**Hand-over after the visit to the garden furniture chain**

The customer wants a folding zero gravity recliner: a garden chair with armrests in which the back drops and the legs come up together while the user stays seated. Their buyers are mostly older people with a balcony or a small patio, who rest in it for hours and put it away at night. Planned volume is 100,000 a year.

What they need:

- It carries a 120 kg person, who may also perch on the front edge of the seat or drop into its rear. It must neither tip nor fold up under them, even on smooth tiles.
- At full recline the back lies 40 degrees above level or flatter, and the foot end is at least 400 mm off the floor.
- It holds at 15 or more angles. Setting or freeing an angle takes 20 to 50 N at each control, from the seat: light for weak hands, but not so light that a sleeve knocks it open.
- In use it is at most 850 mm wide over everything, because chairs stand side by side at that spacing.
- It folds without tools to 200 mm or less. That is the slot width of the chain's display racks, which are already built.
- One person carries it up stairs: 9.5 kg at most.
- It stays outside all summer in sun and rain. Water must run out of it.
- A mug of 70 mm diameter with a handle, and a phone of 85 x 15 mm, stay within reach, 2 kg in all. This may come off for storage.
- A head cushion that the user can shift up and down.

Price: they will pay about 30 euro ex works. The buyer was firm on this and compared it with the weight limit: if one has to give, it is the weight.

Processes and suppliers are open.

The designer's answer:

**What 120 kg does to a folding chair**

The sitter weighs 1,180 N, so 590 N a side. Three cases size the frame:

- Perched in front. The load sits 441 mm ahead of the seat's pivot, which is 260 N m a side trying to tip the seat.
- Dropped into the rear. A rear foot then takes about 500 N at rest; I size it for the whole 590 N. The jolt of the drop comes on top.
- Leaning back. The angle lock holds the armrest against an estimated 770 N a side.

**One movement for back, seat and legs**

A separate leg rest with its own catch would be simple, but back and legs have to move together. So I join seat, back, armrest and leg rest into a four-bar loop on each side. The long sides are 588 and 575 mm between pivots, the short ones 166 and 150 mm, so it is nearly a parallelogram. The armrest's rail runs through a slider pinned to the front leg, which leaves one free movement. A stroke of 100 mm takes the back from 72 to about 35 degrees above level and lifts the foot bar to about 505 mm.

**Legs that a stay keeps from spreading**

The legs form an A on each side. A latch between them would need a free hand and could be forgotten. Instead, a stay runs from the front leg to the seat pivot, which sits on a block that slides on the rear leg. Spreading the legs draws the block up until it meets a collar, and the stay then ties the legs. Folding pushes the block 133 mm down.

The stay carries an estimated 1,550 N. It is cranked downward, well clear of the collar's rivet. That puts its axis 23 mm off the line of pull: 1,550 x 23 / 199 mm³ plus 21 MPa of plain tension gives 200 MPa in a 14 x 2 mm tube.

**Steel tube, and what it weighs**

All five main frames are 22 mm tube in S355, with walls matched to the load.

- Rear leg: 590 N at 242 mm behind the block is 143 N m. With a 1.8 mm wall (534 mm³) that is 267 MPa; 1.4 mm would see 325 MPa, too near the yield of 355.
- Front leg: 590 N at 216 mm ahead of the stay's pin is 127 N m, or about 300 MPa beside the pin's hole with a 1.4 mm wall.
- Seat, back and leg rest get 1.2, 1.0 and 1.0 mm.
- The armrests' rails, of 20 mm tube, take an estimated 126 N m at most. With a 2.5 mm wall that is 126,000 / 537 = 235 MPa; 1.5 mm would see 335, too near the yield.

Aluminium would be lighter. At a yield near 200 MPa the rear leg would need about 25 x 2.5 mm tube, and the welds for brackets and lacing wires would soften it. It also costs more per metre, and the brief puts price before weight. Steel stays.

Legs and armrests lie in planes 592 mm apart. The seat, back and leg rest lie 504 mm apart, inside them, so the frames fold past each other.

**A lock that does not depend on grip**

A friction clamp would hold at any angle. With a wet friction of 0.3 on two faces it needs 770 / 0.6, about 1,300 N of squeeze, on plastic parts that creep. Teeth do it better. A 3 mm steel rack under the rail has a 5 mm pitch, so 100 mm of stroke gives 21 positions. A cam on the lever lifts a shoe by 3.7 mm, and its five teeth, 3.2 mm high, enter the rack. Their flanks lean 25 degrees, which lets them find each other and pushes the shoe out when freed.

Two rubber pads beside the rack take up the play with about 200 N, and a wave washer keeps the lever where it is put. Slider, lever, shoe and pivot block are glass-filled nylon, moulded with their bores and pockets.

**The rivet at the armrest's nose**

In the perched case the links hold the 260 N m at an effective 0.4 m, so the leg rest pulls on the armrest with 650 N. The rivet between them stands out 33 mm from the leg rest to the middle of the rail: 21 N m, or 427 MPa in 8 mm. Ordinary rivet steel would bend at that, and even cold-drawn 23MnB4, with a yield near 500 MPa, would have too little in hand. So this rivet is 10 mm thick, which brings it to 427 x 0.8³ = 219 MPa. It and the stay's 8 mm rivet are headed from 23MnB4.

**A sling that shares the load**

A cloth sewn tight to the frame loads its edge unevenly. I lace a mesh 434 mm wide with elastic cord through 62 eyelets to waved wires on the tubes. If a dozen eyelets share the sitter, each takes about 100 N. The cushion is strapped round the back's uprights and slides on them.

**Mug and phone**

A polypropylene tray snaps round both left legs and rests on their spread. Its wells begin 40 mm outside the leg's plane, clear of the armrest above.

**Made for 100,000 a year**

- The main frames are cut, CNC bent and drilled, with bend radii of 55 mm or more. Welded frames are coated after welding.
- Brackets and racks are stamped from strip; the brackets are then wrapped to fit the tube.
- The armrest is symmetrical, so one polypropylene moulding serves both sides.
- The foot cover is a sawn PVC extrusion.
- Bought: short rivets, cap nuts, washers, spacers, spring pins, eyelets, cord, tube plugs, the folding strap and the sleeve's warning label.

Pivot holes in the steel are 0.4 mm over their pins before coating. Floor bars, the seat's rear bar, the leg rest's foot bar and the tray's wells have 5 mm drain holes.

**Order of assembly**

1. Weld wires, brackets, lugs and racks to their tubes, then coat.
2. Slide blocks and collars onto the rear leg, rivet collars and forks, and join the legs. The forks are riveted because the nylon blocks are already on and would not stand welding or baking.
3. Fit the stays, then bolt the seat, with its cross tube, to the blocks.
4. Draw the sling's sleeve over the back frame, then rivet back and leg rest to the seat.
5. Build each armrest with rail, slider and lock. Rivet it in front, pin the slider to the leg and bolt the armrest to the back.
6. Lace the sling, then add glides, cushion and tray.
7. For packing, take the tray off, fold the chair, close the strap round the foot bar and the seat's rear bar, then shut both levers.

**Check against the brief**

- 120 kg: to be tested; the sums above stay below yield for a sitter at rest. The tightest place is then the front leg beside the stay's pin, at about 300 of 355 MPa. Eyelet pull-out is also to be tried. The drop into the rear isn't shown to hold: a load that comes on at once can double, and 2 x 500 x 242 / 534 = 453 MPa is over the rear leg's yield. How much the sling's give takes off has to be worked out; if it is too little, that leg needs a thicker wall.
- Tipping: to be tested. The perched load lies 47 mm inside the front feet, so it does not tip the chair; sitting down on the leg rest, beyond them, can. So can about 270 N pushed down on the top bar of the empty upright chair. Reclined, that bar lies about 540 mm behind the rear feet instead of 142 mm, and far less is enough. Feet under all three would stand about half a metre further out at each end and put 590 x 0.782 = 461 N m into a rear leg sized for 143, so the legs would be far too heavy to carry. Leg rest and top bar instead bear lasting warnings not to sit or lean there: one hot-stamped into the foot cover, one woven into a label sewn on the sling's sleeve. The model shows neither.
- Folding up under the sitter: missed. There is no catch. Sitting up in the reclined chair with the heels on the foot bar closes the legs with an estimated 49 N m a side, which needs a floor friction of about 0.3, more than wet tiles may give. Dropping into the seat's rearmost corner closes them with an estimated 31 N m. A catch on each rear leg must snap in below the pivot block and be freed by hand; its strength has to be worked out, then tested. Smooth tiles come first.
- Recline: met, at about 35 degrees and 505 mm. The calves still slope 14 degrees down; level legs would need a longer stroke and rack.
- Positions: met, 21.
- Force at the lever: missed, an estimated 15 N against 20 to 50. That is with only the pads' 200 N on the cam. A sitter leaning back adds up to 770 x tan 25° = 359 N through the teeth's flanks, or 15 x 359 / 200 = 27 N at the lever. Slightly harder pads must bring the 15 N to about 22, which keeps the sum just under 50; both are to be tried.
- Width: met, 770 mm with the tray, 662 mm over the levers without it.
- Folded: to be tried in a 200 mm slot, with the strap closed and both levers shut. Where the linkage ends the chair is about 216 mm thick, because the foot bar stands out. A hook-and-loop strap, packed with each chair, draws the foot bar in; in use it is wound on the seat's rear bar, beside the drain hole. The model shows the chair without it. The chair then reaches from 154 mm behind the front legs' axis, at the armrests' ends, to 31 mm ahead of it, at the foot cover: an estimated 154 + 31 = 185 mm. Round both bars, 172 mm apart, the strap needs 2 x 172 + 77 = 421 mm; it is 500 mm long, which leaves about 80 to lap. The levers are open for folding and would then stand about 69 mm ahead of the legs' axis, or 154 + 69 = 223 mm in all, so they are shut last.
- Mass: missed, 11.3 kg against 9.5. That is the price of steel tube for 120 kg. Will the buyer accept it?
- Weather: coated or plated steel and plastics; to be tested.
- Draining: met in the main frames and the tray, open in the cross tube and the cushion. The legs' floor bars, the seat's bar, the leg rest's foot bar and the tray's wells would all hold water, so each has a 5 mm hole underneath. The foot bar has two, beside its PVC cover, which would close them. The cross tube sags about 72 mm to its middle and needs a hole there too, which the model lacks. The cushion needs an open-pored foam that lets rain through, still to be chosen.
- Mug and phone: met in size, with a well of 79 mm at its floor, a slot for handles that stand out up to about 30 mm, and a pocket of 98 x 18 mm. The 2 kg is to be tested, and so is the reach from full recline.
- Cushion: met, it slides on the uprights.
- Price: not costed; that has to be done against the 30 euro before release. Steel, one tube diameter for the main frames, the shared armrest and riveted pivots serve it.

**A chair that can still fold or tip**

The model that follows has neither the catches nor the harder pads yet. Both hold up its release, and so do the rear leg's sum for the drop, the costing and the buyer's answer on the mass.

design.py (build123d, millimetres) builds the pieces and their assembly, and ends with product, the parts list, where each made piece names the folder of its shop programs. Its other words: bodies: what moves as one, the first standing still; joins: how the copies of a body hold; joints: a tree, each at 0 in the pose drawn; loose: taken away before the rest moves; stops: copies that meet at the end of a range; loops: pins that close a linkage; followers: pushed along until they touch; order: each copy with the way it comes from, and how far; show: about six seconds of the product at work; set: formed after fitting; slings: cloth or cord fast to two bodies; seat: steadied by a rider; carries: the load of its use; yearly: how many are made in a year; spec: the ratings, loads, sizes and flows of such a product. Part 1 of 2:

FILE: design.py
"""Folding zero gravity recliner: steel tube frames, a laced mesh sling, a toothed cam lock under each armrest."""
from functools import cache
from math import acos, asin, atan2, cos, degrees, pi, radians, sin, sqrt, tan

from build123d import *


# Tubes
TUBE = 22
FRAME_X, LEG_X = 252, 296  # middle planes of back, seat and leg rest; of legs and armrests
FRONT_WALL, REAR_WALL, SEAT_WALL, BACK_WALL, REST_WALL = 1.4, 1.8, 1.2, 1.0, 1.0
LEG_BEND, KINK_BEND, SEAT_BEND, BACK_BEND, REST_BEND = 62, 200, 55, 60, 75
TIP, LEG_TIP = 11, 10  # a tube's end past its last pivot
PIN, PIN_HOLE, PIVOT, PIVOT_HOLE, AXLE, AXLE_HOLE, CAM_PIN, BLIND_HOLE = 6, 6.4, 8, 8.4, 10, 10.4, 5, 5
PLAY = 0.3
RAIL, RAIL_WALL, RAIL_BORE = 20, 2.5, 20.6
CROSS, CROSS_WALL, CROSS_FLAT, CROSS_SAG, CROSS_BENDS = 16, 1.2, 215, 95, (50, 250, 50)  # it hangs plumb from its lugs, and so lies flat in the folded chair
STAY, STAY_WALL, STAY_FLAT, STAY_TIP, STAY_CRANK, STAY_BEND = 14, 2, 27, 15, (205, -24), 35  # ties the legs with up to 1550 N
VENT = 3  # drains the stay before coating
SPRING_PIN_D, SPRING_PIN_L = 4, 30  # ISO 8752 pins through the rail end the slider's travel
SPRING_PIN_WALL, SPRING_PIN_CHAMFER, SPRING_PIN_SLOT = 0.8, 0.75, 0.48
COLLAR, COLLAR_WALL, COLLAR_LONG = 27, 2.2, 24  # stops the pivot block with up to 970 N, so that the stay ends the spread of the legs
PLUG_HEAD, PLUG_DEEP = 2, 7  # plugs in the open tube ends

# Linkage, seen from the side: angles from +y toward +z, lengths along the tubes
FLOOR_BAR_Z, FRONT_FOOT_Y, REAR_FOOT_Y = 15, -326, 383
FRONT_ANGLE, STAY_AT, HINGE_AT, SLIDER_AT = 62, 460, 582, 656  # from the floor bar
REAR_ANGLE, REAR_TOP_AT, BLOCK_AT, KINK_AT = -47, 10, 258, 450  # from the leg hinge
SEAT_ANGLE, KNEE_AT, LUG_AT, HIP_AT, SEAT_BAR_AT = -21.5, -474, -360, 113, 190  # from the seat pivot
BACK_ANGLE, ELBOW_AT, BACK_LENGTH = 72, 166, 793  # from the back hinge
REST_ANGLE, NOSE_AT, FOOT_AT = 55.5, 147, -543  # from the knee
FORK_REACH, KNEE_REACH, HIP_REACH, LUG_REACH, BLOCK_REACH = 25, 30, 34, 29, 28  # a pivot off its tube
RECLINE, FOLD, FOLD_RECLINE = 100, -66.2, 65  # stroke of the armrests; swing of the legs, and the armrests' place for it

# Brackets
STRIP, WRAP_R, EAR = 2, 10.3, 11
FORK_SPAN, KNEE_SPAN, HIP_SPAN = (1, 52), (-35, 10), (-15, 15)  # along the tube, from the pivot
FORK_RIVET_AT, FORK_RIVET_DROP = 22, 4  # under the wrap, on the flat of the cheeks; riveted, since the nylon block goes on first and bears no welding or baking
LUG_THICK, LUG_WIDE, LUG_ABOVE, LUG_BUSH = 5, 26, 6, 5.5
RACK_THICK, RACK_WEB, RACK_ROOM = 3, 3.5, 7  # on edge under the rail; its room takes the welds too
TOOTH_PITCH, TOOTH_FLANK, TOOTH_R, TOOTH_GAP, SHOE_TEETH = 5, 25, 0.8, 0.2, 5  # they hold up to 770 N a side, and push the shoe out once it is free

# Lacing
PITCH, WIRE, WAVE, DEEP_WAVE, WAVE_BEND, WIRE_END, WIRE_TAIL = 42.5, 3, 25, 45, 6, 12, 6  # waves by their slope
SHORT_WAVES, BACK_WAVES, BOLT_WAVE = 10, 12, 3
REST_WIRE_AT, SEAT_WIRE_AT, BACK_WIRE_AT = -436, -443, 38.5  # first loop, from knee, seat pivot and back hinge
CORD, CORD_APART, CORD_BEND, CORD_LIFT = 3.2, 5, 1.9, 4.2  # as laced, stretched by 15%
HITCH_AT, HITCH_HALF, TOGGLE, TOGGLE_LONG = 12, 5.8, 4.2, 26  # the toggles lie behind the last eyelet
EYELET, EYELET_RIM, EYELET_BARREL, EYELET_HOLE, EYELET_X = 10, 18, 10.5, 10, 200  # the barrel stretches its hole
REST_EYELETS, FIRST_EYELET, KNEE_STEP, EYELET_LEAD = 9, 18, 66, 25

# Sling and pillow
MESH, SLING_HALF, BAND, HEM = 0.8, 217, 34, 9
SLING_FOOT_AT, KNEE_CURVE, HIP_CURVE, SLEEVE, LAP = -384, 150, 75, 55, 14
PILLOW_AT, PILLOW_LONG, PILLOW_THICK, PILLOW_BASE, PILLOW_CROWN, PILLOW_CURVES = 635, 350, 56, 117, 62, (14, 75)
STRAP, STRAP_LAP = 45, 40
SEAM, SEAM_AT = 12, -55  # the laps that the pillow is stitched through

# Mouldings
WALL, DRAFT = 3, 1
ARM_HALF, ARM_LEDGE, NOSE_R, NOSE_HALF, CAP_HALF = 26, 1.2, 19, 26.5, 17
ARM_HEIGHTS = [(0, 15), (70, 23), (150, 28), (230, 26), (320, 19.5), (410, 16), (500, 16.5), (594, 19)]  # top over the rail's axis
ARM_RIBS, RIB = (35, 278, 350, 430, 500), 2
NICHE, NICHE_X, RAIL_ROOM = 15, 13, 10.6
SLIDER_FRONT, SLIDER_REAR, SLIDER_WALL, LOCK_HALF, CHEEK_HALF, SOCKET_Y = -73, 47, 3.5, 19, 15, -20.5
LOCK_RIBS, LOCK_RIB, LOCK_CHIN = (-67, -60.5), 3, (12, 15.5)  # the chin is the bevel under the front of the lock
CAM_Y, CAM_Z, CAM_R, CAM_FLAT, CAM_LIFT, CAM_LOW_R, CAM_NOSE = -56, -28.2, 8, 7.8, 3.7, 60, 2  # greased with silicone
LEVER_ANGLE, LEVER_SWING, LEVER_TAIL, LEVER_HUB, LEVER_THICK, STOP_HIGH = -10, -80, 19, 10, 4, 3.5
LEVER_LONG, LEVER_WIDE = 60, 14
SPRING_BORE, SPRING_D, SPRING_THICK, SPRING_HIGH = 16.2, 22, 0.25, 0.9  # a wave washer on the cam shaft, 1.7 high when free, draws the lever against the slider with 30 N
SHIM = 0.5  # keeps the wave washer's crests off the nylon
SHOE_LONG, SHOE_WIDE, SHOE_HIGH, SHOE_FLOOR = 26, 29.4, 5.3, 3.5
PAD_LONG, PAD_WIDE, PAD_HIGH, PAD_X, PAD_SQUEEZE = 22, 9, 11.5, 8.4, 2  # 75 Shore A; two pads beside the rack take up the play and keep the cam over centre with about 200 N
SLEEVE_SPAN, SLEEVE_R, BOSS_R, BOSS_HALF, HUB_R = (-38, 34), 14.8, 22, 13, 8.5
GLIDE_X, GLIDE_LONG, GLIDE_WALL, GLIDE_RIBS, GLIDE_RIB, GLIDE_MOUTH, GLIDE_TURN = 211, 44, 2.5, 6, 4.5, 20.4, -35
GLIDE_PEG = 3  # keeps the glide from sliding and turning
COVER_LONG, COVER_WALL, COVER_MOUTH, COVER_RIVET_X, COVER_TURN = 310, 2.5, 20.4, 87, 22
REST_DRAIN_X = 166  # between the cover's end and the bend
TRAY_Z, TRAY_WALL, TRAY_SKIRT, TRAY_LIFT = 463, 2.5, 19, 2  # it snaps off outward, rising by TRAY_LIFT to 1
TRAY_OUTLINE = [(-29, -131, 28), (70, -146, 75), (143, -50, 130), (143, 110, 90), (75, 178, 80), (-29, 165, 45)]
CLIP_WALL, CLIP_MOUTH, CLIP_DEEP, TAB_DEEP = 3.5, 20.7, (30, 25), (30, 45)  # snap clips for the 22 mm tube, front and rear
TRAY_RIBS, TRAY_RIB = ((-85, 48), (72, 52)), 1.6  # y, and the x at which each meets a well
CUP_AT, CUP, CUP_DEEP, HANDLE_ANGLE = (80, 96), 80, 34, -62
POCKET_AT, POCKET, POCKET_DEEP, POCKET_ANGLE = (80, -62), (100, 20), 52, 52

# Spacers, rivets and bolts, along the pins
STAY_SPACER, WASHER = 10, 1.6
NOSE_WASHER = 10.5, 20, 2  # bore, outside, thickness
SPACERS = {"Stay spacer": (8.2, 16, STAY_SPACER), "Pivot spacer": (10.2, 18, 8), "Nose spacer": (10.2, 18, 6), "Arm spacer": (8.2, 16, 20)}  # bore, outside, length
RIVETS = {"Hinge rivet": (PIN, 27), "Fork rivet": (PIN, 26.6), "Slider rivet": (PIN, 31.6), "Lever rivet": (CAM_PIN, 44.8)}  # semi-tubular: diameter and grip
LONG_RIVETS = {"Stay rivet": (PIVOT, 36.3), "Nose rivet": (AXLE, 89.5)}  # these two stand out as cantilevers, and are headed to length
BOLTS = {"Pivot bolt": (AXLE, 76.5, 8, 1.25, 11, 6), "Arm bolt": (PIVOT, 68.5, 6, 1, 9, 5)}  # shank and grip; thread, pitch and length; key
CAP_NUTS = {"Pivot nut": (8, 13, 8, 13.5), "Arm nut": (6, 10, 6, 10.5)}  # DIN 986: thread, flats, thread's length, height

X, Y, Z = Vector(1, 0, 0), Vector(0, 1, 0), Vector(0, 0, 1)
R = TUBE / 2
SIDES = (-1, 1)  # 1 is the sitter's left
UP = (Align.CENTER, Align.CENTER, Align.MIN)


def way(angle):
    return Vector(0, cos(radians(angle)), sin(radians(angle)))


def step(point, angle, along, across=0):
    return point + way(angle) * along + way(angle + 90) * across


def slope(a, b):
    return degrees(atan2((b - a).Z, (b - a).Y))


def meet(a, a_angle, b, b_angle):
    """Where two lines of the side view cross."""
    return step(a, a_angle, (b - a).dot(way(b_angle + 90)) / way(a_angle).dot(way(b_angle + 90)))


FRONT_FOOT, REAR_FOOT = Vector(0, FRONT_FOOT_Y, FLOOR_BAR_Z), Vector(0, REAR_FOOT_Y, FLOOR_BAR_Z)
STAY_PIN, HINGE, SLIDER_PIN = (step(FRONT_FOOT, FRONT_ANGLE, at) for at in (STAY_AT, HINGE_AT, SLIDER_AT))
FORK = step(HINGE, REAR_ANGLE, 0, FORK_REACH)
BLOCK, KINK = step(FORK, REAR_ANGLE, BLOCK_AT), step(FORK, REAR_ANGLE, KINK_AT)
SEAT_PIVOT = step(BLOCK, REAR_ANGLE, 0, BLOCK_REACH)
KNEE, HIP = step(SEAT_PIVOT, SEAT_ANGLE, KNEE_AT), step(SEAT_PIVOT, SEAT_ANGLE, HIP_AT, HIP_REACH)
CROSS_END = step(SEAT_PIVOT, SEAT_ANGLE, LUG_AT, -LUG_REACH)
ELBOW, TOP_BAR = step(HIP, BACK_ANGLE, ELBOW_AT), step(HIP, BACK_ANGLE, BACK_LENGTH)
REST = step(KNEE, REST_ANGLE, 0, KNEE_REACH)
NOSE, FOOT_BAR = step(REST, REST_ANGLE, NOSE_AT), step(REST, REST_ANGLE, FOOT_AT)
ARM_ANGLE, ARM_LENGTH = slope(NOSE, ELBOW), (ELBOW - NOSE).length
SLIDER = meet(NOSE, ARM_ANGLE, SLIDER_PIN, ARM_ANGLE + 90)
SLIDER_ON_ARM, SLIDER_DROP = (SLIDER - NOSE).length, (SLIDER - SLIDER_PIN).length
CAM = step(SLIDER, ARM_ANGLE, CAM_Y, CAM_Z)
STAY_LENGTH, STAY_X = (SEAT_PIVOT - STAY_PIN).length, LEG_X - R - STAY_SPACER - STAY_WALL
BRACKET_HALF = WRAP_R + 1.5 * STRIP
HUB_HALF = LEG_X - STAY_X - STAY_WALL - PLAY
CAM_HALF = LOCK_HALF - 0.1  # the lock's drafted sides, where lever and shim bear
CAM_LONG = 2 * CAM_HALF + SHIM + SPRING_HIGH
COVER_ANGLE = REST_ANGLE + COVER_TURN
FORK_PIN, COLLAR_PIN = step(FORK, REAR_ANGLE, FORK_RIVET_AT, -FORK_RIVET_DROP), step(BLOCK, REAR_ANGLE, SLEEVE_SPAN[0] - COLLAR_LONG / 2)
TOOTH_CUT = TOOTH_R * (1 / sin(radians(TOOTH_FLANK)) - 1)  # what the rounding takes off a sharp tooth
TOOTH_SHARP = TOOTH_PITCH / 2 / tan(radians(TOOTH_FLANK))
RACK_HIGH = RACK_WEB + TOOTH_SHARP - 2 * TOOTH_CUT
TRAY_LEGS = [(FRONT_FOOT, FRONT_ANGLE, -1), (FORK, REAR_ANGLE, 1)]  # the leg lies in front (-1) or behind (1)
STOP_PINS = (SLIDER_ON_ARM - RECLINE + SLIDER_FRONT - SPRING_PIN_D / 2, SLIDER_ON_ARM + SLIDER_REAR + SPRING_PIN_D / 2)  # along the rail
STAY_HOLES = [(0, PIVOT_HOLE), (STAY_LENGTH, AXLE_HOLE)]
RAIL_HOLES = [(0, AXLE_HOLE), *((at, SPRING_PIN_D) for at in STOP_PINS), (ARM_LENGTH, PIVOT_HOLE)]


# ---- Paths: corner points, and a radius for each inner one

def bends(points, radii):
    """Each corner as the start, middle and end of its bend, its angle and its radius."""
    for before, corner, after, radius in zip(points, points[1:], points[2:], radii):
        a, b = (corner - before).normalized(), (after - corner).normalized()
        half = acos(a.dot(b)) / 2
        middle = corner + (b - a).normalized() * radius * (1 / cos(half) - 1)
        yield corner - a * radius * tan(half), middle, corner + b * radius * tan(half), degrees(2 * half), radius


def route(points, radii):
    edges, at = [], points[0]
    for start, middle, end, _, _ in bends(points, radii):
        edges += [Edge.make_line(at, start), Edge.make_three_point_arc(start, middle, end)]
        at = end
    return Wire([*edges, Edge.make_line(at, points[-1])])


def u_path(half, length, radius):
    return [Vector(-half, length), Vector(-half, 0), Vector(half, 0), Vector(half, length)], [radius, radius]


def rear_path():
    side = [step(FORK, REAR_ANGLE, REAR_TOP_AT) - REAR_FOOT, KINK - REAR_FOOT, Vector()]
    return [p - X * LEG_X for p in side] + [p + X * LEG_X for p in side[::-1]], [KINK_BEND, LEG_BEND, LEG_BEND, KINK_BEND]


def cross_path():
    end = FRAME_X + R
    return [X * -end, X * -CROSS_FLAT, Z * -CROSS_SAG, X * CROSS_FLAT, X * end], CROSS_BENDS


def stay_path():
    crank, end = Vector(0, *STAY_CRANK), Y * STAY_LENGTH
    return [crank.normalized() * -STAY_TIP, crank, end + (end - crank).normalized() * STAY_TIP], [STAY_BEND]


def stay_vent():
    crank = Vector(0, *STAY_CRANK)
    return crank / 4, crank.normalized().cross(X)


def wave_slopes(count):
    return [DEEP_WAVE if (count, k) == (BACK_WAVES, BOLT_WAVE) else WAVE for k in range(count)]  # one wave clears the armrest's nut


def rounding(angle):
    return WAVE_BEND * (1 / cos(radians(angle)) - 1)


def wire_path(count):
    """Waves along Y that stand off the tube toward X, with their troughs on x = 0."""
    slopes, points, end = wave_slopes(count), [], (count - 1) * PITCH + WIRE_END
    for k, angle in enumerate(slopes):
        points.append(Vector(-rounding((angle + slopes[k - 1]) / 2), (k - 0.5) * PITCH) if k else Y * -WIRE_END)
        points.append(Vector(PITCH / 2 * tan(radians(angle)) - rounding(WAVE), k * PITCH))
    return [Y * (-WIRE_END - WIRE_TAIL), *points, Y * end, Y * (end + WIRE_TAIL)], [WAVE_BEND] * (2 * count + 1)


def sling_corners():
    return [step(REST, REST_ANGLE, SLING_FOOT_AT), meet(REST, REST_ANGLE, KNEE, SEAT_ANGLE), meet(KNEE, SEAT_ANGLE, HIP, BACK_ANGLE)]


def sling_path():
    """From the hem at the foot, over knee and hip, round the top bar and down to the seam behind."""
    foot, knee, hip = sling_corners()
    wrap, fold, behind = R + MESH / 2, 1.5 * MESH, MESH + 0.05
    hem = [step(foot, REST_ANGLE, along, across) for along, across in ((HEM, -4 * MESH - 0.2), (0, -4 * MESH - 0.2), (0, 0))]
    top = [(-SLEEVE, 0), (-R, wrap + MESH), (wrap, wrap + MESH), (wrap, -wrap), (-R, -wrap), (-SLEEVE, -behind), (-SLEEVE - LAP, -behind)]
    return [*hem, knee, hip, *(step(TOP_BAR, BACK_ANGLE, *p) for p in top)], [fold, fold, KNEE_CURVE, HIP_CURVE, 20, 20, wrap - 0.1, wrap - 0.1, 20, 20]


def band_path():
    foot, knee, hip = sling_corners()
    start = step(foot, REST_ANGLE, 2 * MESH, MESH)
    corners = [meet(step(a, u, 0, MESH), u, step(a, v, 0, MESH), v) for a, u, v in ((knee, REST_ANGLE, SEAT_ANGLE), (hip, SEAT_ANGLE, BACK_ANGLE))]
    return [start, *corners, step(TOP_BAR, BACK_ANGLE, -SLEEVE - 3, MESH)], [KNEE_CURVE + MESH, HIP_CURVE - MESH]


def pillow_corners():
    small, large = PILLOW_CURVES
    return [(-PILLOW_BASE, 0, small), (-PILLOW_CROWN, PILLOW_THICK, large), (PILLOW_CROWN, PILLOW_THICK, large), (PILLOW_BASE, 0, small)]


def cover_path():
    """Round the pillow, to lap over itself on the back."""
    return [Vector(0, SEAM_AT + SEAM / 2, -MESH - 0.2), *(Vector(0, y, z) for y, z, _ in pillow_corners()), Y * (SEAM_AT - SEAM / 2)], [r for _, _, r in pillow_corners()]


def strap_path():
    """From the lap behind the back, round one upright, under the pillow and round the other."""
    wrap, under = R + MESH / 2, 2 * MESH
    half = [(FRAME_X + wrap, -wrap), (FRAME_X + wrap, wrap + MESH), (FRAME_X - R, wrap + MESH), (PILLOW_LONG / 2 + 8, under)]
    points = [(-STRAP_LAP / 2, -wrap), *half, *((-y, z) for y, z in half[:0:-1]), (-FRAME_X - wrap, -wrap - MESH - 0.05), (STRAP_LAP / 2, -wrap - MESH - 0.05)]
    return [Vector(0, *p) for p in points], [wrap - 0.1] * 2 + [20] * 4 + [wrap - 0.1] * 2


TUBES = {  # path, diameter, wall, and pivot holes as (point, diameter)
    "front_leg": (u_path(LEG_X, SLIDER_AT + LEG_TIP, LEG_BEND), TUBE, FRONT_WALL, [(Y * STAY_AT, PIVOT_HOLE), (Y * HINGE_AT, PIN_HOLE), (Y * SLIDER_AT, PIN_HOLE)]),
    "rear_leg": (rear_path(), TUBE, REAR_WALL, [(FORK_PIN - REAR_FOOT, PIN_HOLE), (COLLAR_PIN - REAR_FOOT, PIN_HOLE)]),
    "seat_frame": (u_path(FRAME_X, SEAT_BAR_AT - KNEE_AT + TIP, SEAT_BEND), TUBE, SEAT_WALL, [(Y * SEAT_BAR_AT, AXLE_HOLE), (Y * (SEAT_BAR_AT - KNEE_AT), PIN_HOLE)]),
    "back_frame": (u_path(FRAME_X, BACK_LENGTH + TIP, BACK_BEND), TUBE, BACK_WALL, [(Y * (BACK_LENGTH - ELBOW_AT), PIVOT_HOLE), (Y * BACK_LENGTH, PIN_HOLE)]),
    "leg_rest": (u_path(FRAME_X, NOSE_AT - FOOT_AT + TIP, REST_BEND), TUBE, REST_WALL, [(Y * (NOSE_AT - FOOT_AT), AXLE_HOLE)]),
    "cross_tube": (cross_path(), CROSS, CROSS_WALL, []),
}
WALL_HOLES = {  # through one wall, for the glides' pegs, rain and blind rivets: a point on the axis, the way out, the diameter
    "front_leg": [*((X * s * GLIDE_X, way(GLIDE_TURN - 90 - FRONT_ANGLE), BLIND_HOLE) for s in SIDES), (Vector(), way(-90 - FRONT_ANGLE), BLIND_HOLE)],
    "rear_leg": [*((X * s * GLIDE_X, way(GLIDE_TURN - 90), BLIND_HOLE) for s in SIDES), (Vector(), -Z, BLIND_HOLE)],
    "seat_frame": [(Vector(), way(90 - SEAT_ANGLE), BLIND_HOLE)],
    "leg_rest": [hole for s in SIDES for hole in ((X * s * COVER_RIVET_X, way(90 + COVER_TURN), BLIND_HOLE), (X * s * REST_DRAIN_X, way(-90 - REST_ANGLE), BLIND_HOLE))],
}


# ---- Tools for the builders

def bore(point, direction, d, length, align=(Align.CENTER,) * 3):
    return Plane(point, z_dir=direction) * Solid.make_cylinder(d / 2, length, Plane.XY.offset(0 if align == UP else -length / 2))


def sleeve_core(direction, r, waist=(0, 0, 0), long=60):
    """One half of a moulded bore, which opens from its waist toward its end."""
    return Plane(waist, z_dir=direction) * Solid.make_cone(r, r + long * tan(radians(0.6 * DRAFT)), long)

def pad(x, y, z, draft=DRAFT, r=0):
    """A drafted block between two values each of x, y and z; it has its sizes at the first z."""
    with BuildPart() as block:
        with BuildSketch(Plane.XY.offset(z[0])):
            with Locations((sum(x) / 2, sum(y) / 2)):
                RectangleRounded(x[1] - x[0], y[1] - y[0], r) if r else Rectangle(x[1] - x[0], y[1] - y[0])
        extrude(amount=z[1] - z[0], taper=draft)
    return block.part


def span(half):
    return -half, half


def swept(path, section):
    points = path[0]
    heading = (points[1] - points[0]).normalized()
    with BuildPart() as piece:
        with BuildSketch(Plane(points[0], x_dir=X if abs(heading.X) < 1e-6 else heading.cross(Z), z_dir=heading)):
            add(section)
        sweep(path=route(*path))
    return piece.part


def ribbon(path, width, thick=MESH):
    return swept(path, Face.make_rect(width, thick))


def rod(path, d):
    return swept(path, Face(Wire.make_circle(d / 2)))


def ring(d, wall):
    with BuildSketch() as section:
        Circle(d / 2)
        Circle(d / 2 - wall, mode=Mode.SUBTRACT)
    return section.sketch


def rounded_outline(corners):
    """A face from corners (x, y, radius)."""
    points = [Vector(x, y) for x, y, _ in corners]
    arcs = list(bends([points[-1], *points, points[0]], [r for _, _, r in corners]))
    return Face(Wire([e for a, b in zip(arcs, arcs[1:] + arcs[:1]) for e in (Edge.make_three_point_arc(*a[:3]), Edge.make_line(a[2], b[0]))]))


# ---- Steel

def make_tube(name):
    path, d, wall, holes = TUBES[name]
    with BuildPart() as tube:
        add(swept(path, ring(d, wall)))
        for point, size in holes:
            add(bore(point, X, size, 2 * (LEG_X + TUBE)), mode=Mode.SUBTRACT)
        for point, out, size in WALL_HOLES.get(name, []):
            add(bore(point, out, size, TUBE, UP), mode=Mode.SUBTRACT)
    return tube.part


def make_front_leg():
    return make_tube("front_leg")


def make_rear_leg():
    return make_tube("rear_leg")


def make_seat_frame():
    return make_tube("seat_frame")


def make_back_frame():
    return make_tube("back_frame")


def make_leg_rest():
    return make_tube("leg_rest")


def make_cross_tube():
    return make_tube("cross_tube")

def make_rail():
    with BuildPart() as rail:
        with BuildSketch(Plane.XZ.offset(TIP)):
            add(ring(RAIL, RAIL_WALL))
        extrude(amount=-(ARM_LENGTH + 2 * TIP))
        add([bore(Y * at, X, size, TUBE) for at, size in RAIL_HOLES], mode=Mode.SUBTRACT)
    return rail.part


def tooth_corners(first, last):
    """The zigzag of the lock's teeth, under the rack's back at y = 0. The shoe's teeth point up at whole pitches."""
    return [(k * TOOTH_PITCH / 2, TOOTH_CUT - RACK_WEB - TOOTH_SHARP * (k % 2), TOOTH_R) for k in range(round(2 * first), round(2 * last) + 1)]


def rack_corners():
    """The rack has its origin over the shoe of the upright chair."""
    teeth = tooth_corners(-RECLINE / TOOTH_PITCH - (SHOE_TEETH + 1) / 2, (SHOE_TEETH + 1) / 2)
    return [(teeth[0][0], 0, TOOTH_R), *teeth, (teeth[-1][0], 0, TOOTH_R)]


def make_rack():
    with BuildPart() as rack:
        with BuildSketch():
            add(rounded_outline(rack_corners()))
        extrude(amount=RACK_THICK / 2, both=True)
    return rack.part


def make_leg_collar():
    with BuildPart() as collar:
        with BuildSketch(Plane.XZ):
            add(ring(COLLAR, COLLAR_WALL))
        extrude(amount=COLLAR_LONG / 2, both=True)
        add(bore(Vector(), X, PIN_HOLE, 2 * COLLAR), mode=Mode.SUBTRACT)
    return collar.part


def make_stay():  # solid where it runs out into the flats
    """A cranked tube with both ends pressed flat."""
    (start, crank, end), radii = stay_path()
    wide, blend = pi * (STAY - STAY_WALL) / 2 + STAY_WALL, 1.2 * STAY
    ends = [Plane(tip, x_dir=X, z_dir=crank - tip) for tip in (start, end)]
    with BuildPart() as stay:
        add(swept(([ends[0].offset(STAY_FLAT + blend).origin, crank, ends[1].offset(STAY_FLAT + blend).origin], radii), ring(STAY, STAY_WALL)))
        for plane in ends:
            with BuildSketch(plane):
                SlotOverall(wide, 2 * STAY_WALL, rotation=90)
            extrude(amount=STAY_FLAT)
            with BuildSketch(plane.offset(STAY_FLAT)):
                SlotOverall(wide, 2 * STAY_WALL, rotation=90)
            with BuildSketch(plane.offset(STAY_FLAT + blend)):
                Circle(STAY / 2)
            loft()
        add([bore(Y * at, X, size, STAY) for at, size in STAY_HOLES], mode=Mode.SUBTRACT)
        add(bore(*stay_vent(), VENT, STAY, UP), mode=Mode.SUBTRACT)
    return stay.part


def make_short_wire():
    return rod(wire_path(SHORT_WAVES), WIRE)


def make_back_wire():
    return rod(wire_path(BACK_WAVES), WIRE)


def cheek_corners(along, reach):
    """A bracket's cheek, seen along its pin: straight beside the tube, then tapering to the ear. Corners are (y, z, radius)."""
    corners = []
    for side, y in zip(SIDES, along):
        lean = atan2(reach - 5, y) - side * acos(EAR / sqrt(y * y + (reach - 5) ** 2))  # where the edge touches the ear
        corners.append([(y, -5, 3), (EAR * tan((radians(90) + lean) / 2), -reach - EAR, EAR - 0.3)][::-side])
    return corners[0] + corners[1]


def make_bracket(along, reach, rivets=()):
    """A strip wrapped over a tube that lies along Y, with a pin's hole in both cheeks, reach below it."""
    mid, deep = BRACKET_HALF - STRIP / 2, reach + EAR + 1
    path = [Vector(0, y, z) for y, z in ((-mid, -deep), (-mid, R + STRIP / 2), (mid, R + STRIP / 2), (mid, -deep))], [WRAP_R + STRIP / 2] * 2
    with BuildPart() as bracket:
        add(Rot(0, 0, 90) * ribbon(path, 200, STRIP))
        with BuildSketch(Plane.YZ):
            add(rounded_outline([(along[0], TUBE, 1), *cheek_corners(along, reach), (along[1], TUBE, 1)]))
        extrude(amount=TUBE, both=True, mode=Mode.INTERSECT)
        add([bore(at, X, PIN_HOLE, 2 * TUBE) for at in (Z * -reach, *rivets)], mode=Mode.SUBTRACT)
    return bracket.part


def make_leg_fork():
    return make_bracket(FORK_SPAN, FORK_REACH, [Y * FORK_RIVET_AT - Z * FORK_RIVET_DROP])


def make_knee_bracket():
    return make_bracket(KNEE_SPAN, KNEE_REACH)


def make_back_bracket():
    return make_bracket(HIP_SPAN, HIP_REACH)


def lug_corners():
    half, top, foot = LUG_WIDE / 2, LUG_REACH + LUG_ABOVE, -LUG_WIDE / 2 + 1
    return [(-half, top, 3), (-half, foot, half - 1), (half, foot, half - 1), (half, top, 3)]


def make_cross_lug():
    with BuildPart() as lug:
        with BuildSketch():
            add(rounded_outline(lug_corners()))
            Circle(PIVOT_HOLE / 2, mode=Mode.SUBTRACT)
        extrude(amount=LUG_THICK)
    return lug.part


def bolt_outline(d, grip, thread, pitch, stud, key):
    """A shoulder bolt before its thread is rolled, from the top of its head down."""
    rim, high, blank = 0.9 * d, d / 2, (thread - 0.65 * pitch) / 2
    return [(0, high), (rim - 1, high), (rim, high - 1), (rim, 0), (d / 2, 0), (d / 2, -grip), (blank, -grip), (blank, -grip - stud), (0, -grip - stud)]


def make_bolt(d, grip, thread, pitch, stud, key):
    """Its plain shank runs through the whole pivot, and the nut is tightened against its shoulder."""
    with BuildPart() as bolt:
        add(turned(*bolt_outline(d, grip, thread, pitch, stud, key)))
        add(bore(Z * -(grip + stud), Z, thread, stud - pitch, UP))
        with BuildSketch(Plane.XY.offset(d / 2)):
            RegularPolygon(key / 2, 6, major_radius=False)
        extrude(amount=-0.6 * key, mode=Mode.SUBTRACT)
    return bolt.part


def make_pivot_bolt():
    return make_bolt(*BOLTS["Pivot bolt"])


def make_arm_bolt():
    return make_bolt(*BOLTS["Arm bolt"])


def rivet_outline(d, grip, rolled=True):
    """A semi-tubular rivet from the top of its head down, with its hollow tail rolled over or still straight."""
    head, high, hollow, roll, stub = 0.92 * d, 0.3 * d, 0.35 * d, 0.75 * d, 0.54 * d
    tail = [(d / 2, -grip), (roll, -grip), [((roll + hollow) / 2, -grip - (roll - hollow) / 2), (hollow, -grip)]] if rolled else [(d / 2, -grip - stub), (hollow, -grip - stub)]
    return [(0, high), [(head / 2, 0.82 * high), (head, high / 4)], (head, 0), (d / 2, 0), *tail, (hollow, 0.1 * d - grip), (0, 0.25 * d - grip)]


def make_rivet(d, grip):
    return turned(*rivet_outline(d, grip))


def make_stay_rivet():
    return make_rivet(*LONG_RIVETS["Stay rivet"])


def make_nose_rivet():
    return make_rivet(*LONG_RIVETS["Nose rivet"])


# ---- Mouldings

def arm_section(y, high, wall):
    half, top = ARM_HALF - wall, high - wall
    lean = tan(radians(2 * DRAFT))
    low, shoulder, edge = Vector(half + 5 * lean, -5), Vector(half - (top - 7) * lean, top - 7), (ARM_HALF - 7.5, top - 1.6)
    with BuildSketch(Plane.XZ.offset(-y)) as section:
        with BuildLine():
            side = Polyline(low, shoulder, shoulder - X * ARM_LEDGE)
            TangentArc(side @ 1, edge, tangent=shoulder - low)
            mirror(about=Plane.YZ)
            ThreePointArc(edge, (0, top), (-edge[0], edge[1]))
            Line(low, (-low.X, low.Y))
        make_face()
    return section.sketch.face()


def arm_body(wall):
    return Solid.make_loft([arm_section(y, high, wall).outer_wire() for y, high in ARM_HEIGHTS])


def arm_niche(side):
    """The recess at the armrest's rear end for the bolt's head or the spacer."""
    with BuildPart() as niche:
        with BuildSketch(Plane.YZ.offset(side * NICHE_X)):
            with Locations((ARM_LENGTH, 0)):
                RectangleRounded(2 * NICHE - 2, 2 * NICHE - 4, 3)
        extrude(amount=side * 40, taper=-DRAFT)
    return niche.part


def rail_room(y, top):
    return pad(span(RAIL_ROOM + 0.2), y, (-25, top), DRAFT / 2)


@cache
def make_armrest():
    """A shell whose ribs rest on the rail."""
    tail = ARM_LENGTH - NICHE - 2
    with BuildPart() as hollow:
        add(arm_body(WALL))
        add(pad(span(40), (NOSE_R, tail), (-6, 40)), mode=Mode.INTERSECT)
        for y in ARM_RIBS:
            add(pad(span(40), (y, y + RIB), (0, 40), -DRAFT / 2), mode=Mode.SUBTRACT)
        add(bore(Y * NOSE_R, Y, RAIL + PLAY, tail - NOSE_R, UP))
    with BuildPart() as nose_room:  # cored from below
        with BuildSketch(Plane.YZ):
            Circle(NOSE_R - WALL)
            Rectangle(2 * NOSE_R, NOSE_R, align=(Align.CENTER, Align.MAX))
            Polygon((0, 0), (NOSE_R, 0), (NOSE_R, 12.5), (0, 11), align=None)
        extrude(amount=NOSE_HALF, both=True)
        cells = (-NOSE_HALF + WALL, -13), span(RAIL_ROOM), (13, NOSE_HALF - WALL)
        add(Part() + [pad(x, span(NOSE_R - 3.4), (-NOSE_R, NOSE_R), DRAFT / 2) for x in cells], mode=Mode.INTERSECT)
    with BuildPart() as arm:
        add(arm_body(0))
        add(pad(span(40), (0, ARM_LENGTH + NICHE + 2), (0, 40), 2 * DRAFT), mode=Mode.INTERSECT)
        add(bore(Vector(), X, 2 * NOSE_R, 2 * NOSE_HALF))
        add(pad(span(ARM_HALF - 0.5), (tail, ARM_LENGTH + NICHE + 2), (0, -NICHE - 1), 2 * DRAFT, 2))
        add([hollow.part, nose_room.part], mode=Mode.SUBTRACT)
        add([rail_room((0, NOSE_R + 4), 13), rail_room((tail - 4, ARM_LENGTH + TIP + 3), 15.5)], mode=Mode.SUBTRACT)
        add([*(arm_niche(s) for s in SIDES), *(bore(Y * y, X, size, 80) for y, size in (RAIL_HOLES[0], RAIL_HOLES[-1]))], mode=Mode.SUBTRACT)
    return arm.part


def make_nose_cap():
    """A cup over the leg rest's top, open toward the armrest; the tube comes in from -Y."""
    with BuildPart() as cap:
        with BuildSketch(Plane.XY.offset(-CAP_HALF)):
            Circle(NOSE_R)
        extrude(amount=2 * CAP_HALF, taper=DRAFT)
        fillet(cap.edges().sort_by(Axis.Z)[-1], 3)
        with BuildSketch(Plane.XY.offset(-CAP_HALF)):
            Circle(NOSE_R - 2.5)
        extrude(amount=2 * CAP_HALF - WALL, taper=DRAFT, mode=Mode.SUBTRACT)
        with BuildSketch(Plane.XY.offset(R + PLAY)):
            Circle(7.5)
        extrude(amount=WALL, taper=-5 * DRAFT)
        add([bore(Vector(), -Y, TUBE + PLAY, 2 * NOSE_R, UP), *(sleeve_core(Z * s, AXLE_HOLE / 2, Z * (CAP_HALF - WALL / 2), 10) for s in SIDES)], mode=Mode.SUBTRACT)
    return cap.part


def slider_window():
    """The opening in the slider's roof through which the mould forms the socket's front wall, and its notch for the rack."""
    return pad(span(RAIL / 2 + 0.8), (SOCKET_Y - 0.8, SOCKET_Y + 5), (-RAIL / 2 - 1.5, 20), -3) + pad(span(RACK_ROOM / 2), (SOCKET_Y - 0.8, SOCKET_Y + 5), (-RAIL_BORE / 2 - RACK_HIGH - PLAY, 20), -3)


def rail_way(y):
    """The room for rail and rack through the slider, between two values of y."""
    return bore(Y * y[0], Y, RAIL_BORE, y[1] - y[0], UP) + pad(span(RACK_ROOM / 2), y, (0, -RAIL_BORE / 2 - RACK_HIGH - PLAY), 0)


@cache
def make_lock_slider():
    """A saddle on the rail: in front the box of the lock, behind it the cheeks that take the leg's top."""
    room, roof, ends = RAIL_BORE / 2, RAIL_BORE / 2 + SLIDER_WALL, (SLIDER_FRONT, SLIDER_REAR)
    shoe = CAM_Y - SHOE_LONG / 2 - PLAY, CAM_Y + SHOE_LONG / 2 + PLAY
    depth, floor, taper = SLIDER_DROP + 10, CAM_Z - CAM_R - 4, DRAFT / 2
    with BuildPart() as cheeks:
        add(pad(span(CHEEK_HALF), (SOCKET_Y, SLIDER_REAR), (0, -depth - 1), taper, 8))
        with BuildSketch(Plane.YZ):
            add(rounded_outline([(-30, 2, 1), (-30, -depth + 3, 1), (18, -depth - 1.5, 25), (SLIDER_REAR + 3, -12, 5), (SLIDER_REAR + 3, 2, 1)]))
        extrude(amount=20, both=True, mode=Mode.INTERSECT)
    with BuildPart() as slider:
        add(bore(Y * SLIDER_FRONT, Y, 2 * roof, SLIDER_REAR - SLIDER_FRONT, UP))
        add(pad(span(20), ends, (0, 20)), mode=Mode.INTERSECT)
        add(pad(span(roof + 0.5), ends, (0, -17), taper, 1))
        add(pad(span(LOCK_HALF), (SLIDER_FRONT, shoe[1] + SLIDER_WALL), (0, floor), taper, 2))
        with BuildSketch(Plane.YZ):
            with Locations((SLIDER_FRONT, floor)):
                Polygon((0, 0), (LOCK_CHIN[0], 0), (0, LOCK_CHIN[1]), align=None)
        extrude(amount=LOCK_HALF, both=True, mode=Mode.SUBTRACT)
        add(cheeks.part)
        for y, z in lever_stops():
            add(pad(span(LOCK_HALF + STOP_HIGH), y, (0, z), taper))
        add([pad(span(LOCK_HALF + 2), (y, y + LOCK_RIB), (0, CAM_Z + LEVER_TAIL + 2), taper) for y in LOCK_RIBS])
        add(pad(span(SHOE_WIDE / 2 + PLAY), shoe, (-4, -60), -taper, 1), mode=Mode.SUBTRACT)
        add(pad(span(room), (shoe[0], SOCKET_Y), (0, -60), -taper), mode=Mode.SUBTRACT)
        add(pad(span(room), (SOCKET_Y + SLIDER_WALL + 0.5, SLIDER_REAR - SLIDER_WALL), (0, -19), -taper), mode=Mode.SUBTRACT)
        add(pad(span(R + PLAY), (SOCKET_Y + SLIDER_WALL, SLIDER_REAR + 10), (-17, -60), -taper, 1.5), mode=Mode.SUBTRACT)
        add(pad(span(roof), (SLIDER_REAR - SLIDER_WALL, SLIDER_REAR), (0, -room - RACK_HIGH - PLAY - SLIDER_WALL), taper))  # closes under the rack
        add(slider_window(), mode=Mode.SUBTRACT)
        add([rail_way(span(100)), bore(Z * -SLIDER_DROP, X, PIN_HOLE, 60), bore(Vector(0, CAM_Y, CAM_Z), X, 2 * CAM_R + PLAY, 60)], mode=Mode.SUBTRACT)
    return slider.part


def lever_stops():
    """Two ribs on the lock's side: the lever's tail meets the first when open, its arm the second when shut."""
    over = 11.8
    edge = CAM_Z + LEVER_WIDE / 2 / cos(radians(LEVER_ANGLE)) + over * tan(radians(LEVER_ANGLE))
    return [((CAM_Y + LEVER_WIDE / 2, CAM_Y + LEVER_WIDE / 2 + 3), CAM_Z + LEVER_HUB), ((CAM_Y + over, CAM_Y + over + 3), edge)]


def make_lock_lever():
    """A paddle along Y on a cam shaft down Z. The cam has a low side to free the shoe, and a flat past its high point for each side of the chair."""
    with BuildPart() as lever:
        with BuildSketch():
            Circle(CAM_R)
            with Locations((0, CAM_LOW_R - CAM_FLAT + CAM_LIFT)):
                Circle(CAM_LOW_R, mode=Mode.INTERSECT)
            offset(amount=-CAM_NOSE)
            offset(amount=CAM_NOSE)  # rounds the two noses
            for side in SIDES:
                with Locations(Rot(0, 0, 90 + side * (90 - LEVER_ANGLE)) * Pos(CAM_FLAT + 1, 0)):
                    Rectangle(2, 10, mode=Mode.SUBTRACT)
        extrude(amount=-CAM_LONG)
        with BuildSketch():
            Circle(LEVER_HUB)
            with Locations((0, (LEVER_LONG - LEVER_TAIL) / 2)):
                RectangleRounded(LEVER_WIDE, LEVER_LONG + LEVER_TAIL, 2)
        extrude(amount=LEVER_THICK, taper=DRAFT)
        add(pad(span(1.8), (LEVER_HUB + 2, LEVER_LONG - 2), (LEVER_THICK, 16), 2 * DRAFT, 1.5))  # finger blade
        add([sleeve_core(Z * s, (CAM_PIN + PLAY) / 2, Z * -CAM_HALF) for s in SIDES], mode=Mode.SUBTRACT)
    return lever.part


def make_lock_shoe():
    """A row of teeth for the rack, between the pockets of two pads."""
    inner, outer, back = PAD_X - PAD_WIDE / 2, PAD_X + PAD_WIDE / 2, -RAIL / 2 - TOOTH_GAP - CAM_Z - CAM_FLAT
    with BuildPart() as shoe:
        add(pad(span(SHOE_WIDE / 2), span(SHOE_LONG / 2), (SHOE_HIGH, 0), DRAFT, 1.5))
        add([pad(span(outer), span(PAD_LONG / 2), (SHOE_FLOOR, SHOE_HIGH), 0, 1), pad(span(inner), span(SHOE_LONG), (SHOE_FLOOR, SHOE_HIGH), 0)], mode=Mode.SUBTRACT)
        with BuildSketch(Plane.YZ):
            add(Pos(0, back) * rounded_outline(tooth_corners(-SHOE_TEETH / 2, SHOE_TEETH / 2)[::-1]))
            Rectangle(2 * SHOE_LONG, 2 * SHOE_FLOOR, mode=Mode.SUBTRACT)
        extrude(amount=inner, both=True)
    return shoe.part


def make_brake_pad():
    """Both shoulders are hollowed for the rail, so that it goes in either way round."""
    with BuildPart() as brake:
        add(pad(span(PAD_WIDE / 2), span(PAD_LONG / 2), (0, PAD_HIGH), 0, 1))
        add([bore(Vector(s * PAD_X, 0, PAD_SQUEEZE - CAM_Z - CAM_FLAT - SHOE_FLOOR), Y, RAIL, 40) for s in SIDES], mode=Mode.SUBTRACT)
    return brake.part


def make_pivot_block():
    """A sleeve along Y that slides on the rear leg, with a ribbed boss along Z for the seat's pivot."""
    boss = Vector(-BLOCK_REACH, 0)
    with BuildPart() as block:
        with BuildSketch():
            with Locations(boss):
                Circle(BOSS_R)
        extrude(amount=BOSS_HALF, both=True, taper=DRAFT)
        for side in SIDES:
            with BuildSketch(Plane.XY.offset(side * BOSS_HALF)):
                with Locations(boss):
                    Circle(BOSS_R - WALL)
                    for angle in (0, 60, 120):
                        Rectangle(2 * BOSS_R, 2.2, rotation=angle, mode=Mode.SUBTRACT)
                    Circle(HUB_R + 0.3, mode=Mode.SUBTRACT)
            extrude(amount=-side * (BOSS_HALF - 1.8), taper=DRAFT, mode=Mode.SUBTRACT)
            add(Plane(boss + Z * side * BOSS_HALF, z_dir=Z * side) * Solid.make_cone(HUB_R, HUB_R - 0.2, HUB_HALF - BOSS_HALF))
        add(bore(Y * SLEEVE_SPAN[0], Y, 2 * SLEEVE_R, SLEEVE_SPAN[1] - SLEEVE_SPAN[0], UP))
        add([core for s in SIDES for core in (sleeve_core(Y * s, R + PLAY), sleeve_core(Z * s, (AXLE + PLAY) / 2, boss))], mode=Mode.SUBTRACT)
    return block.part


def clip_mouth(mouth):
    """The wedge that opens a C toward +Y, so that it snaps over the frame tube."""
    lip = sqrt(R * R - mouth * mouth / 4)
    return Face(Wire.make_polygon([(0, 0), (mouth, 2 * lip), (0, 3 * TUBE), (-mouth, 2 * lip)]))


def clip_section(wall, mouth):
    return ring(TUBE + 2 * wall, wall) - clip_mouth(mouth)

def make_glide():
    half, root, pitch = GLIDE_LONG / 2, R + GLIDE_WALL, (GLIDE_LONG - GLIDE_RIB) / (GLIDE_RIBS - 1)
    rib = ((root, 0), (FLOOR_BAR_Z, 0.4), (FLOOR_BAR_Z, GLIDE_RIB - 0.4), (root, GLIDE_RIB))
    with BuildPart() as glide:
        add(turned((0, -half), *((r, z + k * pitch - half) for k in range(GLIDE_RIBS) for r, z in rib), (0, half)))
        add([sleeve_core(Z * s, R) for s in SIDES], mode=Mode.SUBTRACT)
        with BuildSketch():
            add(clip_mouth(GLIDE_MOUTH))
        extrude(amount=GLIDE_LONG, both=True, mode=Mode.SUBTRACT)
        add(bore(Y * (GLIDE_PEG - R), -Y, BLIND_HOLE - PLAY, GLIDE_PEG + 1, UP))
    return glide.part


def make_foot_cover():
    with BuildPart() as cover:
        with BuildSketch():
            add(clip_section(COVER_WALL, COVER_MOUTH))
        extrude(amount=COVER_LONG / 2, both=True)
        add([bore(Z * s * COVER_RIVET_X, -Y, BLIND_HOLE, TUBE, UP) for s in SIDES], mode=Mode.SUBTRACT)
    return cover.part


def leg_y(point, angle, depth=0):
    """Where a leg's axis lies, so far under the tray's top."""
    return meet(Z * (TRAY_Z - depth), 0, point, angle).Y


def along_leg(section, point, angle, side):
    """A section drawn out along a leg: its X points outward, its Y away from the other leg."""
    with BuildPart() as bar:
        with BuildSketch(Plane(Y * leg_y(point, angle), x_dir=X, z_dir=way(angle + 180) if side < 0 else -way(angle))):
            add(section)
        extrude(amount=130, both=True)
    return bar.part


def leg_exit(angle):
    """The way that a leg leaves its clip by, in degrees from inward toward the other leg."""
    return degrees(atan2(TRAY_LIFT * cos(radians(angle)), 1))


def clip_lip(angle):
    """How far the clip's short jaw stands from the leg's axis."""
    return R * sin(radians(leg_exit(angle)) + asin(CLIP_MOUTH / TUBE))


def tray_hook(point, angle, side):
    """The room that a leg and its clip take in the tray, and that the leg leaves by."""
    r, out = R + CLIP_WALL - 1, tan(radians(leg_exit(angle)))
    return along_leg(rounded_outline([(R + 2, -75, 0.5), (R + 2, r, 0.5), (r * (1 - sqrt(1 + out * out)) / out, r, r),
                                      (-40, r * sqrt(1 + out * out) - 40 * out, 1), (-40, -75, 1)]), point, angle, side)


def tray_clip(point, angle, side, deep):
    """A long springy jaw that hooks round the leg, and a short one opposite."""
    with BuildSketch() as jaws:
        Circle(R + CLIP_WALL)
        Rectangle(R + 2.5, 2 * (R + CLIP_WALL), align=(Align.MIN, Align.CENTER))
        Circle(R, mode=Mode.SUBTRACT)
        with Locations((0, -clip_lip(angle))):
            Rectangle(TUBE, R + clip_lip(angle), align=(Align.MIN, Align.MIN), mode=Mode.SUBTRACT)
        add(Rot(0, 0, 90 + leg_exit(angle)) * clip_mouth(CLIP_MOUTH), mode=Mode.SUBTRACT)
        with Locations((0, -clip_lip(angle) - CLIP_WALL)):
            Rectangle(2 * TUBE, TUBE, align=(Align.CENTER, Align.MAX), mode=Mode.SUBTRACT)
    return along_leg(jaws.sketch, point, angle, side) & pad(span(TUBE), span(200), (-1, -deep), 0)

def clip_reach(point, angle, side, deep):
    """A clip's ends in y: at the top of its short jaw and at the foot of its long one."""
    half = (R + CLIP_WALL + 0.5) / abs(sin(radians(angle)))
    return leg_y(point, angle) - side * half, leg_y(point, angle, deep) + side * half


def tray_windows():
    """The openings through which the mould forms the upper sides of the jaws."""
    for leg, deep in zip(TRAY_LEGS, CLIP_DEEP):
        (point, angle, side), (near, far) = leg, clip_reach(*leg, deep)
        lip = leg_y(point, angle, deep) - side * (clip_lip(angle) - 0.3) / abs(sin(radians(angle)))
        yield pad((-R - CLIP_WALL - 2, R + 0.3), sorted((leg_y(point, angle) - side * 5, far)), (-deep, 1), -2 * DRAFT) - tray_hook(*leg)
        yield pad((3, R + 0.3), sorted((near, lip)), (-deep, 1), -2 * DRAFT) & along_leg(Pos(0, TUBE - clip_lip(angle)) * Face.make_rect(2 * TUBE, 2 * TUBE), *leg)


def tray_gap():
    return pad((-40, R + 2), [leg_y(point, angle) for point, angle, _ in TRAY_LEGS], (-TRAY_SKIRT, 0), 3 * DRAFT)


def make_tray():
    """A skirted deck with a cup well and a phone pocket. It snaps round both legs and rests on their spread; two tabs bear on their outer sides."""
    outline, deck, spine = rounded_outline(TRAY_OUTLINE), -1 - TRAY_WALL, (R, R + CLIP_WALL + 0.3)
    wells = [(CUP_DEEP, Pos(*CUP_AT) * Rot(0, 0, HANDLE_ANGLE) * (Circle(CUP / 2) + Pos(CUP / 2, 0) * RectangleRounded(44, 24, 8))),
             (POCKET_DEEP, Pos(*POCKET_AT) * Rot(0, 0, POCKET_ANGLE) * RectangleRounded(*POCKET, 4))]
    ends = [clip_reach(*leg, deep + 6) for leg, deep in zip(TRAY_LEGS, CLIP_DEEP)]
    with BuildPart() as tray:
        with BuildSketch(Plane.XY.offset(-TRAY_SKIRT)):
            add(outline)
        extrude(amount=TRAY_SKIRT, taper=DRAFT)
        with BuildSketch(Plane.XY.offset(-TRAY_SKIRT)):
            add(outline)
            offset(amount=-TRAY_WALL)
        extrude(amount=TRAY_SKIRT + deck, taper=DRAFT, mode=Mode.SUBTRACT)
        with BuildSketch(Plane.XY.offset(-1)):  # the deck lies inside a low rim
            add(outline)
            offset(amount=-TRAY_WALL)
        extrude(amount=1, mode=Mode.SUBTRACT)
        add([pad((R + 2, x), (y, y + TRAY_RIB), (deck, 3 - TRAY_SKIRT), DRAFT / 2) for y, x in TRAY_RIBS])
        for deep, shape in wells:
            with BuildSketch(Plane.XY.offset(deck)):
                add(shape)
                offset(amount=TRAY_WALL)
            extrude(amount=-deep - deck, taper=DRAFT)
            with BuildSketch():
                add(shape)
            extrude(amount=-deep + TRAY_WALL, taper=DRAFT, mode=Mode.SUBTRACT)
        add([bore(Vector(*at, -deep), Z, BLIND_HOLE, 3 * TRAY_WALL) for at, deep in ((CUP_AT, CUP_DEEP), (POCKET_AT, POCKET_DEEP))], mode=Mode.SUBTRACT)  # lets rain out of the wells
        add([*(tray_hook(*leg) for leg in TRAY_LEGS), tray_gap()], mode=Mode.SUBTRACT)
        add(pad(spine, (ends[0][0] - 5, ends[1][0] + 5), (-1, -TRAY_SKIRT), DRAFT / 2))
        add([pad(spine, sorted(y), (-1, -deep), DRAFT / 2) for y, deep in zip(ends, TAB_DEEP)])
        add(list(tray_windows()), mode=Mode.SUBTRACT)
        add([tray_clip(*leg, deep) for leg, deep in zip(TRAY_LEGS, CLIP_DEEP)])
    return tray.part


# ---- Mesh, foam and cord

@cache
def eyelet_stations():
    """Lengths along the band, from its foot: leg rest, seat, back."""
    rest = [FIRST_EYELET + k * PITCH for k in range(REST_EYELETS)]
    seat = [rest[-1] + KNEE_STEP + k * PITCH for k in range(SHORT_WAVES)]
    lowest = route(*band_path()).length - (BACK_LENGTH - SLEEVE - 3) + BACK_WIRE_AT + EYELET_LEAD
    return rest, seat, [lowest + k * PITCH for k in range(BACK_WAVES)]


def eyelet_planes(stations, x):
    """On the band's front face, with Y up the sling."""
    band = route(*band_path())
    frames = [(band.position_at(s / band.length), X.cross(band.tangent_at(s / band.length))) for s in stations]
    return [Plane(p + out * MESH / 2 + X * x, x_dir=X, z_dir=out) for p, out in frames]


def make_sling():
    with BuildPart() as sling:
        add(ribbon(sling_path(), 2 * SLING_HALF))
        add([bore(p.origin, p.z_dir, EYELET_HOLE, 5) for s in SIDES for p in eyelet_planes(sum(eyelet_stations(), []), s * EYELET_X)], mode=Mode.SUBTRACT)
    return sling.part


def make_edge_band():
    with BuildPart() as band:
        add(ribbon(band_path(), BAND))
        add([bore(p.origin, p.z_dir, EYELET_HOLE, 5) for p in eyelet_planes(sum(eyelet_stations(), []), 0)], mode=Mode.SUBTRACT)
    return band.part


def make_pillow_cover():  # square at its ends, without the seams' puckers
    return ribbon(cover_path(), PILLOW_LONG)


def pillow_section():
    with BuildSketch() as section:
        add(rounded_outline(pillow_corners()[::-1]))
        offset(amount=-MESH / 2)
    return section.sketch


def make_pillow_end():
    """A panel with its seam allowance turned in under the cover."""
    with BuildPart() as end:
        with BuildSketch():
            add(pillow_section())
        extrude(amount=-SEAM)
        with BuildSketch(Plane.XY.offset(-MESH)):
            add(pillow_section())
            offset(amount=-MESH)
        extrude(amount=-SEAM, mode=Mode.SUBTRACT)
    return end.part


def make_pillow_foam():
    with BuildPart() as foam:
        with BuildSketch(Plane.YZ):
            add(pillow_section())
        extrude(amount=PILLOW_LONG / 2 - MESH, both=True)
    return foam.part


def make_pillow_strap():
    return ribbon(strap_path(), STRAP)


WIRES = [(REST, REST_ANGLE, REST_WIRE_AT, SHORT_WAVES), (SEAT_PIVOT, SEAT_ANGLE, SEAT_WIRE_AT, SHORT_WAVES), (HIP, BACK_ANGLE, BACK_WIRE_AT, BACK_WAVES)]
WIRE_X = FRAME_X - R - WIRE / 2


def loop_planes(origin, angle, at, count):
    """In the middle of the wire at the top of each wave."""
    tops = list(bends(*wire_path(count)))[1::2]
    return [Plane(step(origin, angle, at + top[1].Y) + X * (WIRE_X - top[1].X), x_dir=X, z_dir=way(angle + 90)) for top in tops]


def make_cord(loops, eyelets):
    """A doubled cord, girth-hitched round the first loop: up through each loop, down through the next eyelet, and toggled behind the last."""
    strands = []
    for y in (-CORD_APART / 2, CORD_APART / 2):
        points = []
        for before, loop, eye in zip([None, *eyelets], loops, eyelets):
            if before and before.to_local_coords(loop.origin).Z > 2:  # at the knee the loops stand above the mesh
                points.append(before.from_local_coords((BAND / 2 + 3, y + 6, -CORD_LIFT - MESH)))
            pull = loop.to_local_coords(eye.origin)
            lean = loop.location * Rot(0, degrees(atan2(pull.Z, -pull.X)), 0)
            points += [(lean * Pos(CORD_LIFT, y, z)).position for z in (-CORD_LIFT, CORD_LIFT)]
            points += [eye.from_local_coords((2.2, y, z - MESH)) for z in (CORD_LIFT + 0.4, -CORD_LIFT - 0.4)]
        strands.append([*points, eyelets[-1].from_local_coords((-6, y, -CORD_LIFT - 0.4 - MESH))])
    start, end = ((strands[0][k] + strands[1][k]) / 2 for k in (1, 2))
    hitch = Plane(start, x_dir=end - start, z_dir=(end - start).cross(loops[0].z_dir).cross(end - start))
    bight = [(HITCH_AT, y * HITCH_HALF, z) for y, z in ((1, -2 * CORD_LIFT), (1, CORD + 0.4), (-1, CORD + 0.4), (-1, -2 * CORD_LIFT))]
    points = [*strands[0][::-1], *map(hitch.from_local_coords, bight), *strands[1]]
    with BuildPart() as cord:
        add(rod((points, [CORD_BEND] * len(points)), CORD))
        add([bore(strand[-1] + X * 6, X, TOGGLE, TOGGLE_LONG) for strand in strands])  # crimped steel tips, drawn as one with the cord
    return cord.part


def make_rest_cord():  # apart from the seat's cord
    return make_cord(loop_planes(*WIRES[0])[1:], eyelet_planes(eyelet_stations()[0], EYELET_X))
